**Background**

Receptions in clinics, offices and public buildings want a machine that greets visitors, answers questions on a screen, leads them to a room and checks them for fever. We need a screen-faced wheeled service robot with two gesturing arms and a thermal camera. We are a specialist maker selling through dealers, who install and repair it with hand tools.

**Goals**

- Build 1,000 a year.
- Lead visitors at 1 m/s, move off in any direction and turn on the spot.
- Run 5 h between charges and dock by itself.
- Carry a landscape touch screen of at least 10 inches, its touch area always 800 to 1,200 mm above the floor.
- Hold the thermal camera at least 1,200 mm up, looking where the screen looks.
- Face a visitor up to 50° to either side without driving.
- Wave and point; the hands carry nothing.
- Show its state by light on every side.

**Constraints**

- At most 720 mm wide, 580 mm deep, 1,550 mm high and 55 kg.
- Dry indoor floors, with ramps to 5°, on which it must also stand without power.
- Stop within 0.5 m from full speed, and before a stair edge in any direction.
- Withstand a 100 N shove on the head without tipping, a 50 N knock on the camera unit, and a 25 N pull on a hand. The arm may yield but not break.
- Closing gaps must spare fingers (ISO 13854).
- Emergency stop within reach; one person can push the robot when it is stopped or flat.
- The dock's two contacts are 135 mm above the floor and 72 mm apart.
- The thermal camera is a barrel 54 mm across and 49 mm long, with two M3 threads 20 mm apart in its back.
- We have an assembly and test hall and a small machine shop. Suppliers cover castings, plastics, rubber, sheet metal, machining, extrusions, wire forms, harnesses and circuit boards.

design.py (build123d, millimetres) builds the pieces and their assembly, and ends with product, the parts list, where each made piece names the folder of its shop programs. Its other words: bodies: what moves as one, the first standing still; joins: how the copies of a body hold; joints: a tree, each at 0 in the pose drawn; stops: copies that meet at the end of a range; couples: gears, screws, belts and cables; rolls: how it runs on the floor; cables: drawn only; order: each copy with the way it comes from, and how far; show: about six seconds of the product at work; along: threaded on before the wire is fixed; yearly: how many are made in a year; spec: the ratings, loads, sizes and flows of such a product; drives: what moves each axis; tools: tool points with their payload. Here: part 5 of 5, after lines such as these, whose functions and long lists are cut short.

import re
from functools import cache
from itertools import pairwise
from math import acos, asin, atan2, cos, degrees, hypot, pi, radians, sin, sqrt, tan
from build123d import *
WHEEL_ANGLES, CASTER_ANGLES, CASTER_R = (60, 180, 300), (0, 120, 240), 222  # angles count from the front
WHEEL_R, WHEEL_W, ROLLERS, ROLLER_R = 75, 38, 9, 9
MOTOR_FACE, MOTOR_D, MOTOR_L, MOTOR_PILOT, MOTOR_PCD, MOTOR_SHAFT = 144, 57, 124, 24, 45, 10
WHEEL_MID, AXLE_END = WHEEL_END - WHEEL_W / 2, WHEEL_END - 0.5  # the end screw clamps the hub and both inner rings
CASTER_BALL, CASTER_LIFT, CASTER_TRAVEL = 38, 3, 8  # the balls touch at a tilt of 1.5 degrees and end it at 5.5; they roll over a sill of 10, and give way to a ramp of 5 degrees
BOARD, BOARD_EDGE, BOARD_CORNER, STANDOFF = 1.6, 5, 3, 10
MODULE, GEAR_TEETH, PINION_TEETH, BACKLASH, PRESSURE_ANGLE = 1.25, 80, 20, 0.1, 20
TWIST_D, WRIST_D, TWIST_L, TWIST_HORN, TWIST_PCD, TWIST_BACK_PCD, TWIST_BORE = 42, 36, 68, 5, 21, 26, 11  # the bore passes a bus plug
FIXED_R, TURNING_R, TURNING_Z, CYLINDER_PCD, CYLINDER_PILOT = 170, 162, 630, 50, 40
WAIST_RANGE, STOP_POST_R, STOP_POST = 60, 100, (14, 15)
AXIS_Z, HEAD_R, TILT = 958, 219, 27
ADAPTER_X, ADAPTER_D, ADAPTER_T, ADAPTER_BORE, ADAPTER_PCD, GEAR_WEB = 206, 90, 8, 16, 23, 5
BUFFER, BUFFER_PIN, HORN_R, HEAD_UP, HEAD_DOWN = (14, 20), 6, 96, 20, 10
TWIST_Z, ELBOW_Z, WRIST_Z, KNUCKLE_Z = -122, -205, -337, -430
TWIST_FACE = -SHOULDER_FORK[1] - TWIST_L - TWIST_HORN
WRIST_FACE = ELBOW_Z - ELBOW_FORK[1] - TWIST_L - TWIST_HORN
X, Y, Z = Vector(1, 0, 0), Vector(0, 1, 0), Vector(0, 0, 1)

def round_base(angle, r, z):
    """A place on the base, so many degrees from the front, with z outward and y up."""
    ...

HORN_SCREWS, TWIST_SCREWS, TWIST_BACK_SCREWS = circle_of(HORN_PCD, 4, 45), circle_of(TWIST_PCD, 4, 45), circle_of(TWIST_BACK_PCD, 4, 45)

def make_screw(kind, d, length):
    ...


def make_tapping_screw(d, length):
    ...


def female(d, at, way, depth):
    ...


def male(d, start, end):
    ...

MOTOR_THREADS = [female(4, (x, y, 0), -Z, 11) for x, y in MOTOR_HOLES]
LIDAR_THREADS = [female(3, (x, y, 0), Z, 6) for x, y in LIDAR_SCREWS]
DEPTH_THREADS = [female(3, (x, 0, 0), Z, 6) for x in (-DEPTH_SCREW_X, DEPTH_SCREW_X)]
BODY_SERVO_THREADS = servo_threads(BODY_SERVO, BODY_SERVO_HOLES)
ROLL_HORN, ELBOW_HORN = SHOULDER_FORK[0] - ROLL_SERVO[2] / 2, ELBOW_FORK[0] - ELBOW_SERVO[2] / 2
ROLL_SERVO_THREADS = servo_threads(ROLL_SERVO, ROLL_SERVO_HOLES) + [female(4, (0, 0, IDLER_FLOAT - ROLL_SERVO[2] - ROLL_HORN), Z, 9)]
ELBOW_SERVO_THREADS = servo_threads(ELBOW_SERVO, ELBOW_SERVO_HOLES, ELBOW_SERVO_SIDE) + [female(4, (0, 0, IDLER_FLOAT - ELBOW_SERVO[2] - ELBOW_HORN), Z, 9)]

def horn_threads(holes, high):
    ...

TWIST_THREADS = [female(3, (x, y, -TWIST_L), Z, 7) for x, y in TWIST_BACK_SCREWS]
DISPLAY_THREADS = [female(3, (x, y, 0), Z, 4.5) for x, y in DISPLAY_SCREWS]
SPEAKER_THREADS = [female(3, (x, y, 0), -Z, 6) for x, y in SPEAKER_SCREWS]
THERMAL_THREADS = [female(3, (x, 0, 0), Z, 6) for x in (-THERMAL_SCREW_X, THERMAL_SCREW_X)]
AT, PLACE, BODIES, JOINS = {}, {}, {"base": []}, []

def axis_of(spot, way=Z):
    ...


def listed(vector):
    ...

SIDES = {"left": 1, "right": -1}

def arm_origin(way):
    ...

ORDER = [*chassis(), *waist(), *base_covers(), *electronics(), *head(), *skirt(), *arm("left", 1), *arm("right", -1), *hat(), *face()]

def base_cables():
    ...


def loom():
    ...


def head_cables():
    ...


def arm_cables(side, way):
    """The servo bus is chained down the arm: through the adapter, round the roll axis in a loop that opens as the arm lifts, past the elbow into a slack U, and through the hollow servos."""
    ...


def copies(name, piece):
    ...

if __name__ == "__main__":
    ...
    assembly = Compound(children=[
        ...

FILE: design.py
        *copies("Screw M3x6", make_screw("button", 3, 6)),  # Screw M3x6
        *copies("Screw M3x8", make_screw("button", 3, 8)),  # Screw M3x8
        *copies("Screw M3x10", make_screw("button", 3, 10)),  # Screw M3x10
        *copies("Screw M3x12", make_screw("button", 3, 12)),  # Screw M3x12
        *copies("Screw M3x20", make_screw("button", 3, 20)),  # Screw M3x20
        *copies("Screw M4x8", make_screw("button", 4, 8)),  # Screw M4x8
        *copies("Screw M4x10", make_screw("button", 4, 10)),  # Screw M4x10
        *copies("Screw M4x12", make_screw("button", 4, 12)),  # Screw M4x12
        *copies("Screw M4x16", make_screw("button", 4, 16)),  # Screw M4x16
        *copies("Screw M4x20", make_screw("button", 4, 20)),  # Screw M4x20
        *copies("Screw M5x10", make_screw("button", 5, 10)),  # Screw M5x10
        *copies("Screw M5x16", make_screw("button", 5, 16)),  # Screw M5x16
        *copies("Screw M5x20", make_screw("button", 5, 20)),  # Screw M5x20
        *copies("Screw M6x16", make_screw("button", 6, 16)),  # Screw M6x16
        *copies("Screw M6x20", make_screw("button", 6, 20)),  # Screw M6x20
        *copies("Cap screw M3x8", make_screw("cap", 3, 8)),  # Cap screw M3x8
        *copies("Cap screw M3x12", make_screw("cap", 3, 12)),  # Cap screw M3x12
        *copies("Cap screw M4x12", make_screw("cap", 4, 12)),  # Cap screw M4x12
        *copies("Cap screw M4x55", make_screw("cap", 4, 55)),  # Cap screw M4x55
        *copies("Tapping screw 2.2x6.5", make_tapping_screw(2.2, 6.5)),  # Tapping screw 2.2x6.5
        *copies("Tapping screw 2.9x13", make_tapping_screw(2.9, 13)),  # Tapping screw 2.9x13
        *copies("Tapping screw 2.9x9.5", make_tapping_screw(2.9, 9.5)),  # Tapping screw 2.9x9.5
        *copies("Tapping screw 3.5x13", make_tapping_screw(3.5, 13)),  # Tapping screw 3.5x13
    ])


# ---------------------------------------------------------------- the product
WHITE, BLACK, SILVER, GREEN, BARE, BLACKENED = "#f1f2f4 plastic", "#141516 plastic", "#b9bcc0 paint", "#1f6b3a plastic", "aluminium", "blackened steel"
BLEND, ALLOY, SHEET_ALLOY = "PC-ABS", "aluminium 6061-T6", "aluminium 5052-H32"
GEAR_STEEL = "alloy steel 42CrMo4"  # bought quenched and tempered, and cut in that state
GEARMOTOR = "brushless motor 24 V 70 W, 3250 rpm, with encoder, spring-applied brake 0.15 N m and planetary gearhead 25:1, keyed shaft"
OMNI_WHEEL, CASTER = "double-row omni wheel 150 x 38, bore 12 with keyway", "spring-loaded anti-tip ball caster 38, 50 to 200 N over 8 mm, with two-hole flange"
BODY_ACTUATOR = "bus servo 24 V, windings shorted without power, 3 N m peak, 60 rpm, steel gears 100:1, absolute multi-turn encoder, keyed shaft in two ball bearings for 300 N radial"
ROLL_ACTUATOR = "bus servo 24 V, windings shorted without power, 11 N m peak, 15 rpm, steel gears 350:1, absolute encoder, horn with dowel hole and slot"
TWIST_ACTUATOR = "hollow bus servo 24 V, windings shorted without power, 4 N m peak, 20 rpm, steel gears 260:1, absolute encoder, horn with dowel hole and slot, crossed-roller output bearing for a tilting moment of 12 N m"
ELBOW_ACTUATOR = "bus servo 24 V, windings shorted without power, 4 N m peak, 20 rpm, steel gears 260:1, absolute encoder, horn with dowel hole and slot"
WRIST_ACTUATOR = "hollow bus servo 24 V, windings shorted without power, 2 N m peak, 25 rpm, steel gears 200:1, absolute encoder, horn with dowel hole and slot, crossed-roller output bearing for a tilting moment of 12 N m"
IDLER = "flanged ball bearing F624-2Z, 4 x 13 x 5"


def made(name, material, finish):
    return name, {"folder": name.lower().replace(" ", "_"), "material": material, "finish": finish}


def bought(what, finish=None, material=None, grams=None, **more):
    return {"bought": what, **({"finish": finish, "material": material, "grams": grams} if finish else {}), **more}


PIECES = dict([
    made("Chassis plate", SHEET_ALLOY, BARE),
    made("Wheel block", ALLOY, BARE),
    made("Wheel axle", GEAR_STEEL, BLACKENED),
    made("Wheel spacer", ALLOY, BARE),
    made("Bearing retainer", SHEET_ALLOY, BARE),
    made("Upright", "aluminium 6063-T6", BARE),
    made("Band post", ALLOY, BARE),
    made("Battery tray", "galvanised steel DX51D", "zinc steel"),
    made("Battery strap", "galvanised steel DX51D", "zinc steel"),
    made("Battery pad", "foam", "black rubber"),
    made("Front panel", SHEET_ALLOY, BARE),
    made("Rear panel", SHEET_ALLOY, BARE),
    made("Side panel", SHEET_ALLOY, BARE),
    made("Power board", "FR4", GREEN),
    made("Hub board", "FR4", GREEN),
    made("Light board", "FR4", GREEN),
    made("Apron", "ABS", BLACK),
    made("Lower band", BLEND, WHITE),
    made("Sonar strip", "ABS", "#a9a8ae plastic"),
    made("Light ring left", "PC", "#5f86d8 plastic"),
    made("Light ring right", "PC", "#5f86d8 plastic"),
    made("Light ring rear", "PC", "#5f86d8 plastic"),
    made("Dock contact", "brass C360", "brass"),
    made("Skirt front", BLEND, WHITE),
    made("Skirt rear", BLEND, WHITE),
    made("Depth window", "acrylic", BLACK),
    made("Pinion", GEAR_STEEL, BLACKENED),
    made("Waist housing", ALLOY, BARE),
    made("Waist spacer", ALLOY, BARE),
    made("Waist collar", ALLOY, BARE),
    made("Waist cylinder", GEAR_STEEL, BLACKENED),
    made("Fixed disc", SHEET_ALLOY, BARE),
    made("Turning disc", SHEET_ALLOY, BARE),
    made("Stop post", ALLOY, BARE),
    made("Loom comb", "rubber", "black rubber"),
    made("Spine foot", ALLOY, BARE),
    made("Spine plate", ALLOY, BARE),
    made("Waist rim", BLEND, SILVER),
    made("Waist dome", "PC", "#cfc8fa plastic"),
    made("Spine cover", BLEND, WHITE),
    made("Spine liner", BLEND, WHITE),
    made("Yoke", SHEET_ALLOY, BARE),
    made("Yoke stay", ALLOY, BARE),
    made("Pivot shaft", ALLOY, BARE),
    made("Pivot spacer", ALLOY, BARE),
    made("Head shim", SHEET_ALLOY, BARE),
    made("Head flange", ALLOY, BARE),
    made("Head gear", GEAR_STEEL, BLACKENED),
    made("Shoulder adapter", ALLOY, BARE),
    made("Shoulder gear", GEAR_STEEL, BLACKENED),
    made("Head bridge", SHEET_ALLOY, BARE),
    made("Head front", BLEND, WHITE),
    made("Head rear", BLEND, WHITE),
    made("Speaker gasket", "foam", "black rubber"),
    made("Display carrier", SHEET_ALLOY, BARE),
    made("Face ring", "ABS", SILVER),
    made("Face panel", "acrylic", BLACK),
    made("Microphone cap", "ABS", SILVER),
    made("Shoulder bezel", "ABS", SILVER),
    made("Shoulder ring", "ABS", "#26272a plastic"),
    made("Hat post", ALLOY, "#f1f2f4 paint"),
    made("Hat tray", "ABS", "#26272a plastic"),
    made("Hat shell", "ABS", WHITE),
    made("Camera bracket", SHEET_ALLOY, BARE),
    made("Camera window", "acrylic", "#33465c plastic"),
    made("Shoulder disc", BLEND, WHITE),
    made("Shoulder bracket", SHEET_ALLOY, BARE),
    made("Shoulder fork", "structural steel S355", "zinc steel"),
    made("Elbow fork", SHEET_ALLOY, BARE),
    made("Link bracket", SHEET_ALLOY, BARE),
    made("Left shoulder front cover", BLEND, WHITE),
    made("Left shoulder rear cover", BLEND, WHITE),
    made("Right shoulder front cover", BLEND, WHITE),
    made("Right shoulder rear cover", BLEND, WHITE),
    made("Left upper arm front cover", BLEND, WHITE),
    made("Left upper arm rear cover", BLEND, WHITE),
    made("Right upper arm front cover", BLEND, WHITE),
    made("Right upper arm rear cover", BLEND, WHITE),
    made("Left elbow front cover", BLEND, WHITE),
    made("Left elbow rear cover", BLEND, WHITE),
    made("Right elbow front cover", BLEND, WHITE),
    made("Right elbow rear cover", BLEND, WHITE),
    made("Left forearm front cover", BLEND, WHITE),
    made("Left forearm rear cover", BLEND, WHITE),
    made("Right forearm front cover", BLEND, WHITE),
    made("Right forearm rear cover", BLEND, WHITE),
    made("Hand back", BLEND, WHITE),
    made("Left palm", BLEND, WHITE),
    made("Right palm", BLEND, WHITE),
    made("Hand lens", "PC", "#8d86c9 plastic"),
    made("Finger", "silicone", WHITE),
    made("Thumb", "silicone", WHITE),
    made("Spine stay", ALLOY, BARE),
    made("Upper arm lip", "rubber NBR", WHITE),
    made("Upper arm lip mirrored", "rubber NBR", WHITE),
]) | {
    "Gearmotor": bought(GEARMOTOR, BLACKENED, "steel", 1250, threads=MOTOR_THREADS),
    "Gearmotor shaft": bought(GEARMOTOR, "steel", "steel", 20),
    "Omni wheel hub": bought(OMNI_WHEEL, BLACK, "aluminium", 480),
    "Omni wheel rollers": bought(OMNI_WHEEL, "black rubber", "polyurethane", 220),
    "Caster": bought(CASTER, BLACKENED, "steel", 190),
    "Caster plunger": bought(CASTER, BLACKENED, "steel", 110),
    "Caster ball": bought(CASTER, BLACK, "acetal (POM)", 41),
    "Battery": bought("LiFePO4 battery pack 25.6 V 25 Ah with BMS protection, thermistor, coulomb counter on CAN, 40 A output switched by an ON input, and separate charge port that stays live", "#2b4f8f plastic", "ABS", 6500),
    "Wheel driver": bought("brushless motor driver 24 V 10 A peak, CAN, encoder input", "black paint", "aluminium", 180),
    "Converter": bought("DC-DC converter 24 V to 12 V 10 A", BARE, "aluminium", 280),
    "Navigation computer": bought("fanless navigation computer 12 V 20 W", "dark grey paint", "aluminium", 650),
    "Base controller": bought("controller board 12 V 2 W with CAN, RS-485, nine-axis IMU, sensor inputs with pull-ups, light and logic outputs and three isolated switch outputs", GREEN, "FR4", 60),
    "Head computer": bought("Android computer board 12 V 10 W with audio amplifier and heat sink", GREEN, "FR4", 150),
    "Lidar": bought("lidar scanner 5 V 2 W, 12 m", BLACK, "ABS", 190, threads=LIDAR_THREADS),
    "Depth camera": bought("USB depth camera 5 V 2.5 W, field 87 x 58 degrees", BLACK, "aluminium", 160, threads=DEPTH_THREADS),
    "Fan": bought("fan 60 x 15, 12 V 1.5 W", BLACK, "PBT", 40),
    "Sonar": bought("ultrasonic range sensor 5 V, M16x1 barrel", "#8b8a90 plastic", "ABS", 12, threads=[male(16, -1, -10)]),
    "Infrared sensor": bought("infrared range sensor 5 V, M16x1 barrel", "#96959b plastic", "ABS", 12, threads=[male(16, -1, -10)]),
    "Dock receiver": bought("infrared dock beacon receiver and range sensor 5 V, M16x1 barrel", "#96959b plastic", "ABS", 12, threads=[male(16, -1, -10)]),
    "Cliff sensor": bought("infrared cliff sensor 5 V, beam 20 degrees below the horizontal, M16x1 barrel with flat", BLACK, "ABS", 8, threads=[male(16, 0, 16)]),
    "Chin sonar": bought("ultrasonic presence sensor 5 V, M16x1 barrel", BLACK, "ABS", 14, threads=[male(16, -1, -18)]),
    "Sensor nut": bought("plastic panel nut M16x1", BLACK, "PA6", 1, threads=[female(16, (0, 0, 0), Z, 5)]),
    "Light strip": bought("self-adhesive side-emitting LED strip 12 V 6 W, blue", WHITE, "silicone", 40),
    "Stop button": bought("emergency stop button 22 mm, latching, two normally closed contacts, 24 V 3 A", "#c0281e plastic", "PA6", 45, threads=[male(22, 0, -12)]),
    "Stop button nut": bought("panel nut M22x1", BLACK, "PA6", 2, threads=[female(22, (0, 0, 0), Z, 4)]),
    "Power button": bought("push button switch 16 mm, momentary, 24 V 3 A", "steel", "stainless steel", 18, threads=[male(16, 0, -12)]),
    "Brake release button": bought("push button switch 16 mm, momentary, two normally open contacts, 24 V 3 A", "#e0b010 plastic", "PA6", 12, threads=[male(16, 0, -12)]),
    "Charge socket": bought("three-pole keyed charge socket 30 V 7 A with inhibit pin, M16x1 barrel", "steel", "zinc", 12, threads=[male(16, 0, -12)]),
    "Power button nut": bought("panel nut M16x1", "steel", "brass", 3, threads=[female(16, (0, 0, 0), Z, 3)]),
    "Body servo": bought(BODY_ACTUATOR, "dark grey paint", "aluminium", 200, threads=BODY_SERVO_THREADS),
    "Body servo shaft": bought(BODY_ACTUATOR, "steel", "steel", 15),
    "Roll servo": bought(ROLL_ACTUATOR, "dark grey paint", "aluminium", 195, threads=ROLL_SERVO_THREADS),
    "Roll servo horn": bought(ROLL_ACTUATOR, "steel", "steel", 20, threads=horn_threads(HORN_SCREWS, ROLL_HORN)),
    "Twist servo": bought(TWIST_ACTUATOR, "dark grey paint", "aluminium", 240, threads=TWIST_THREADS),
    "Twist servo horn": bought(TWIST_ACTUATOR, "steel", "steel", 45, threads=horn_threads(TWIST_SCREWS, TWIST_HORN)),
    "Elbow servo": bought(ELBOW_ACTUATOR, "dark grey paint", "aluminium", 105, threads=ELBOW_SERVO_THREADS),
    "Elbow servo horn": bought(ELBOW_ACTUATOR, "steel", "steel", 16, threads=horn_threads(HORN_SCREWS, ELBOW_HORN)),
    "Wrist servo": bought(WRIST_ACTUATOR, "dark grey paint", "aluminium", 155, threads=TWIST_THREADS),
    "Wrist servo horn": bought(WRIST_ACTUATOR, "steel", "steel", 45, threads=horn_threads(TWIST_SCREWS, TWIST_HORN)),
    "Cable bush 22": bought("slit ribbed rubber cable bush for a hole of 22", "black rubber", "rubber", 0.5),
    "Cable bush 16": bought("slit ribbed rubber cable bush for a hole of 16", "black rubber", "rubber", 0.3),
    "Cable bush 11": bought("slit ribbed rubber cable bush for a hole of 11", "black rubber", "rubber", 0.1),
    "Head buffer": bought("rubber sleeve 6 x 14 x 20, 70 Shore A", "black rubber", "rubber", 3),
    "Buffer pin": bought("shoulder screw ISO 7379 6 x 20, M5", BLACKENED, "steel", 8, threads=[male(5, -BUFFER[1], -BUFFER[1] - 9.5)]),
    "Display": bought("11.6 inch touch display module 12 V 6 W", "#5d7f96 plastic", "glass", 480, threads=DISPLAY_THREADS),
    "Face camera": bought("13 MP USB camera module 5 V", BLACK, "ABS", 6),
    "Speaker": bought("closed-box speaker 64 x 28 x 26, 4 ohm 5 W", BLACK, "ABS", 45, threads=SPEAKER_THREADS),
    "Microphone board": bought("six-microphone array board, USB 5 V", GREEN, "FR4", 14),
    "Microphone gasket": bought("self-adhesive acoustic foam ring 2 x 5 x 2", "black rubber", "foam", 0.01),
    "Thermal camera": bought("thermal and visible camera module, USB 5 V 3 W", "#1c2733 plastic", "aluminium", 190, threads=THERMAL_THREADS),
    "Hand lamp": bought("self-adhesive LED disc 24 V 0.3 W, blue", WHITE, "FR4", 3),
    "Wheel bearing inner ring": bought("BEARING 6001"),
    "Wheel bearing outer ring": bought("BEARING 6001"),
    "Idler bearing inner ring": bought(IDLER, "steel", "bearing steel", 0.9),
    "Idler bearing outer ring": bought(IDLER, "steel", "bearing steel", 2.7),
    "Waist bearing inner ring": bought("ball bearing 6812-2RS, 60 x 78 x 10", "steel", "bearing steel", 40),
    "Waist bearing outer ring": bought("ball bearing 6812-2RS, 60 x 78 x 10", "steel", "bearing steel", 65),
    "Shoulder bearing inner ring": bought("ball bearing 6806-2RS, 30 x 42 x 7", "steel", "bearing steel", 10),

    "Shoulder bearing outer ring": bought("ball bearing 6806-2RS, 30 x 42 x 7", "steel", "bearing steel", 16),
    "Head bearing inner ring": bought("ball bearing 6810-2RS, 50 x 65 x 7", "steel", "bearing steel", 20),
    "Head bearing outer ring": bought("ball bearing 6810-2RS, 50 x 65 x 7", "steel", "bearing steel", 32),
    "Circlip": bought("spiral circlip without lugs for a shaft of 50, 2 thick", BLACKENED, "spring steel", 10, flexible=True),
    "Key": bought("parallel key ISO 773 A 4 x 4 x 22", "steel", "steel", 3),
    "Dowel 3x8": bought("ISO2338 3x8"),
    "Dowel 3x14": bought("ISO2338 3x14"),
    "Dowel 4x10": bought("ISO2338 4x10"),
    "Dowel 6x20": bought("ISO2338 6x20"),
    "Diamond pin": bought("hardened locating pin 4 x 10, diamond head f7, ground shank m6", "steel", "steel", 1),
    "Stud M4x16": bought("ROD M4x16"),
    "Nut M5": bought("ISO4032 M5"),
    "Clinch nut M4": bought("CLINCH M4"),
    "Clinch standoff": bought("STANDOFF M3x16"),
    "Set screw M4x6": bought("ISO4026 M4x6"),
    "Insert M4": bought("INSERT M4x6"),
    "Wheel washer": bought("large washer ISO 7093 M5", "zinc steel", "steel", 1.5),
    "Contact washer": bought("solder tag washer M5, 12 across", "brass", "brass", 1),
    "Standoff": bought("hexagon standoff M3 x 10, male and female", "brass", "brass", 2, threads=[male(3, 0, -5), female(3, (0, 0, STANDOFF), -Z, 7)]),
    "Screw M3x6": bought("ISO7380 M3x6"),
    "Screw M3x8": bought("ISO7380 M3x8"),
    "Screw M3x10": bought("ISO7380 M3x10"),
    "Screw M3x12": bought("ISO7380 M3x12"),
    "Screw M3x20": bought("ISO7380 M3x20"),
    "Screw M4x8": bought("ISO7380 M4x8"),
    "Screw M4x10": bought("ISO7380 M4x10"),
    "Screw M4x12": bought("ISO7380 M4x12"),
    "Screw M4x16": bought("ISO7380 M4x16"),
    "Screw M4x20": bought("ISO7380 M4x20"),
    "Screw M5x10": bought("ISO7380 M5x10"),
    "Screw M5x16": bought("ISO7380 M5x16"),
    "Screw M5x20": bought("ISO7380 M5x20"),
    "Screw M6x16": bought("ISO7380 M6x16"),
    "Screw M6x20": bought("ISO7380 M6x20"),
    "Cap screw M3x8": bought("ISO4762 M3x8"),
    "Cap screw M3x12": bought("ISO4762 M3x12"),
    "Cap screw M4x12": bought("ISO4762 M4x12"),
    "Cap screw M4x55": bought("ISO4762 M4x55"),
    "Tapping screw 2.2x6.5": bought("TAPPING 2.2x6.5"),
    "Tapping screw 2.9x13": bought("TAPPING 2.9x13"),
    "Tapping screw 2.9x9.5": bought("TAPPING 2.9x9.5"),
    "Tapping screw 3.5x13": bought("TAPPING 3.5x13"),
}

# Each range is that of the joint alone; the controller keeps the arms off the body where ranges combine
JOINTS, DRIVES, COUPLES, STOPS = [], [], [], []


def hinge(name, on, moves, at, axis, **more):
    JOINTS.append({"name": name, "type": "hinge", "on": on, "moves": moves, "at": listed(at), "axis": listed(axis), **more})


def copy_on(piece, body):
    return next(copy for copy in BODIES[body] if copy.rpartition("-")[0] == piece)


def drive(joint, piece, output, body, rated, peak, speed, **more):
    """The unit whose output rides on body."""
    moving = copy_on(output, body)
    DRIVES.append({"joint": joint, "by": [f"{piece}-{moving.rpartition('-')[2]}", moving], "rated": rated, "peak": peak, "speed": speed, **more})


def geared(joint, name, on, gear, body, rated, peak, speed):
    """A body servo that turns a joint through a pinion and a gear, 4:1; its torque and speed are limited to the given values."""
    pinion, axis = copy_on("Pinion", f"{name} servo"), next(j["axis"] for j in JOINTS if j["name"] == joint)
    hinge(f"{joint} servo", on, f"{name} servo", PLACE[pinion].position, axis)
    COUPLES.append({"follows": f"{joint} servo", "drive": joint, "ratio": -GEAR_TEETH / PINION_TEETH, "between": [pinion, copy_on(gear, body)]})
    drive(joint, "Body servo", "Body servo shaft", f"{name} servo", rated, peak, speed)


# The base controller allows 1 m/s only straight ahead, over floor that the depth camera has seen from 1 m on, and 0.3 m/s in every other case and within 1 m of stairs on the map.
# Down ramps, known from the map and the IMU, these limits are 0.7 and 0.2 m/s.
for k, angle in enumerate(WHEEL_ANGLES, 1):
    middle = round_base(angle, MOTOR_FACE + WHEEL_MID, WHEEL_R)
    hinge(f"wheel {k}", "base", f"wheel {k}", middle.position, axis_of(middle))
    drive(f"wheel {k}", "Gearmotor", "Gearmotor shaft", f"wheel {k}", 4, 8, 780, brake=True)
for k in (1, 2, 3):
    JOINTS.append({"name": f"caster {k}", "type": "slide", "on": "base", "moves": f"caster {k}", "at": listed(PLACE[f"Caster ball-{k}"].position), "axis": [0, 0, 1], "range": [0, CASTER_TRAVEL]})
    STOPS += [{"joint": f"caster {k}", "at": at, "between": [f"Caster plunger-{k}", f"Caster-{k}"]} for at in (0, CASTER_TRAVEL)]
hinge("waist", "base", "torso", (0, 0, TURNING_Z), Z, range=[-WAIST_RANGE, WAIST_RANGE])
geared("waist", "waist", "base", "Waist cylinder", "torso", 5.5, 10, 60)
hinge("head pitch", "torso", "head", (0, 0, AXIS_Z), -X, range=[-HEAD_DOWN, HEAD_UP])
geared("head pitch", "head", "torso", "Head gear", "head", 4, 6, 45)
for side, way in SIDES.items():
    ball_at = arm_origin(way).position
    shoulder, upper, elbow, forearm, hand = (f"{side} {link}" for link in ("shoulder", "upper arm", "elbow link", "forearm", "hand"))
    hinge(f"{side} shoulder pitch", "torso", shoulder, (way * ADAPTER_X, 0, AXIS_Z), -X, range=[-45, 180])
    geared(f"{side} shoulder pitch", shoulder, "torso", "Shoulder gear", shoulder, 5.5, 11, 90)
    hinge(f"{side} shoulder roll", shoulder, upper, ball_at, -Y * way, range=[0, 100])
    drive(f"{side} shoulder roll", "Roll servo", "Roll servo horn", upper, 5.5, 11, 90)
    hinge(f"{side} arm twist", upper, elbow, ball_at + Z * TWIST_FACE, Z * way, range=[-90, 90])
    drive(f"{side} arm twist", "Twist servo", "Twist servo horn", elbow, 2, 4, 120)
    # The forearm folds toward the body. The controller lifts or twists the arm first; no stop enforces that order
    hinge(f"{side} elbow", elbow, forearm, ball_at + Z * ELBOW_Z, Y * way, range=[0, 100], after={f"{side} shoulder roll": 90})
    drive(f"{side} elbow", "Elbow servo", "Elbow servo horn", forearm, 2, 4, 120)
    hinge(f"{side} forearm twist", forearm, hand, ball_at + Z * WRIST_FACE, Z * way, range=[-90, 90])
    drive(f"{side} forearm twist", "Wrist servo", "Wrist servo horn", hand, 1, 2, 150)

product = {
    "name": "Reception robot on three omni wheels, with thermal camera",
    "yearly": 1000,
    "pieces": PIECES,
    "bodies": BODIES,
    "joins": JOINS,
    "joints": JOINTS,
    "stops": STOPS,
    "couples": COUPLES,
    "drives": DRIVES,
    "tools": [{"on": copy_on("Hand back", f"{side} hand"), "at": listed(arm_origin(way).position + Z * KNUCKLE_Z), "payload_kg": 0} for side, way in SIDES.items()],
    # Omni wheels stand at 120 degrees: rolling ahead, two of them drive and the rear one runs on its rollers
    "rolls": {"along": [0, -1, 0], "wheels": [[f"wheel {k}", f"Omni wheel rollers-{k}"] for k in (1, 2, 3)]},
    "order": ORDER,
    # Rails. Battery, 25.6 V: 2 x 6 mm2 from its output to the power board. The dock contacts and the charge socket each pass a diode,
    #   and together a 7.5 A fuse, to the pack's own charge port (6 A): it charges when it is switched off, and a charger powers nothing.
    #   The charger's plug bridges the socket's third pin to ground: that holds the first relay open, and the base controller reads it and closes the brakes.
    # On and off. The power button pulls the pack's ON input low, and the base controller then holds it low through a MOSFET on the power board. At the next press it parks the arms,
    #   lets both computers shut down, and lets go. It reads the pack's coulomb counter over CAN, drives to the dock at 20 % and switches off in the same way at 5 %.
    # Drive rail, 25.6 V, 16 A and 31 A peak, fuse 40 A, behind two relays in series. Each contact of the stop button opens one relay's coil. The base controller must also switch
    #   each coil: after a stop it waits for a reset on the screen, checks that both relays have opened, precharges the rail through 6.8 ohm, and only then closes the second.
    #   On it: the three wheel drivers (3 A each, 8 A peak, 10 A fuses; one cable to each motor with its phases and encoder; CAN from the base controller), and behind 10 A
    #   the loom (6 A) to the hub board and the waist servo (3.15 A fuse). Diodes return braking current past the open relays.
    #   The hub feeds the head and shoulder pitch servos and one chain down each arm (roll, twist, elbow and wrist servo, hand lamp), each behind 3.15 A.
    #   Every servo cable has supply, ground and RS-485; each servo holds its own driver and encoder, and has no brake; without power it shorts its windings. Motors, brakes, servos and lamps named 24 V take 20 to 30 V.
    # Standing rail, 25.6 V, fuse 7.5 A: the converter and, behind 2 A and the stop button, the relays' coils and the three wheel brakes (0.3 A each, on one lead from the power board).
    #   12 V 10 A from the converter: navigation computer, base controller, and through the waist the head computer.
    # From the base controller: lidar, the chain of sonars, infrared sensors and dock receiver, the chain of cliff sensors (5 V 1.2 A), light strip and light board (12 V 0.7 A),
    #   and to the power board the servo bus, the three switch outputs, the hold line, and the sense lines of battery, dock, charge socket, power button, stop button and both relays.
    # From the navigation computer: depth camera (USB 5 V), fan (12 V), base controller, Ethernet to the head computer.
    # From the head computer: display (12 V), face camera, microphones and thermal camera (USB 5 V), chin sonar, both speakers.
    "cables": [*base_cables(), *loom(), *head_cables(), *arm_cables("left", 1), *arm_cables("right", -1)],
    "show": [
        {"move": {"roll": 300}, "seconds": 1.2},
        {"move": {"waist": 25, "head pitch": 12, "right shoulder pitch": 70, "right shoulder roll": 50, "right arm twist": 80, "right elbow": 80, "right forearm twist": 60}, "seconds": 1.5},
        {"move": {"right elbow": 40, "right forearm twist": -30}, "seconds": 0.6},
        {"move": {"right elbow": 85, "right forearm twist": 60}, "seconds": 0.6},
        {"move": {"waist": -35, "head pitch": -8, "right shoulder pitch": 0, "right shoulder roll": 10, "right arm twist": 0, "right elbow": 0, "right forearm twist": 0,
                  "left shoulder pitch": 75, "left shoulder roll": 55, "left arm twist": 60, "left elbow": 30, "left forearm twist": -70}, "seconds": 1.6},
        {"move": {"waist": 0, "head pitch": 0, "right shoulder roll": 0, "left shoulder pitch": 0, "left shoulder roll": 0, "left arm twist": 0, "left elbow": 0, "left forearm twist": 0}, "seconds": 1.3}],
    "spec": {"size": [678, 522, 1390], "grams": 46000, "volts": 25.6, "watts": 100, "run_hours": 5,
             "loads": [{"on": "Head front-1", "newtons": 100, "way": [0, 1, 0]},  # a shove
                       {"on": "Hat tray-1", "newtons": 50, "way": [0, 1, 0]},  # a knock
                       {"on": "Hand back-1", "newtons": 25, "way": [0, 1, 0]}]},
}
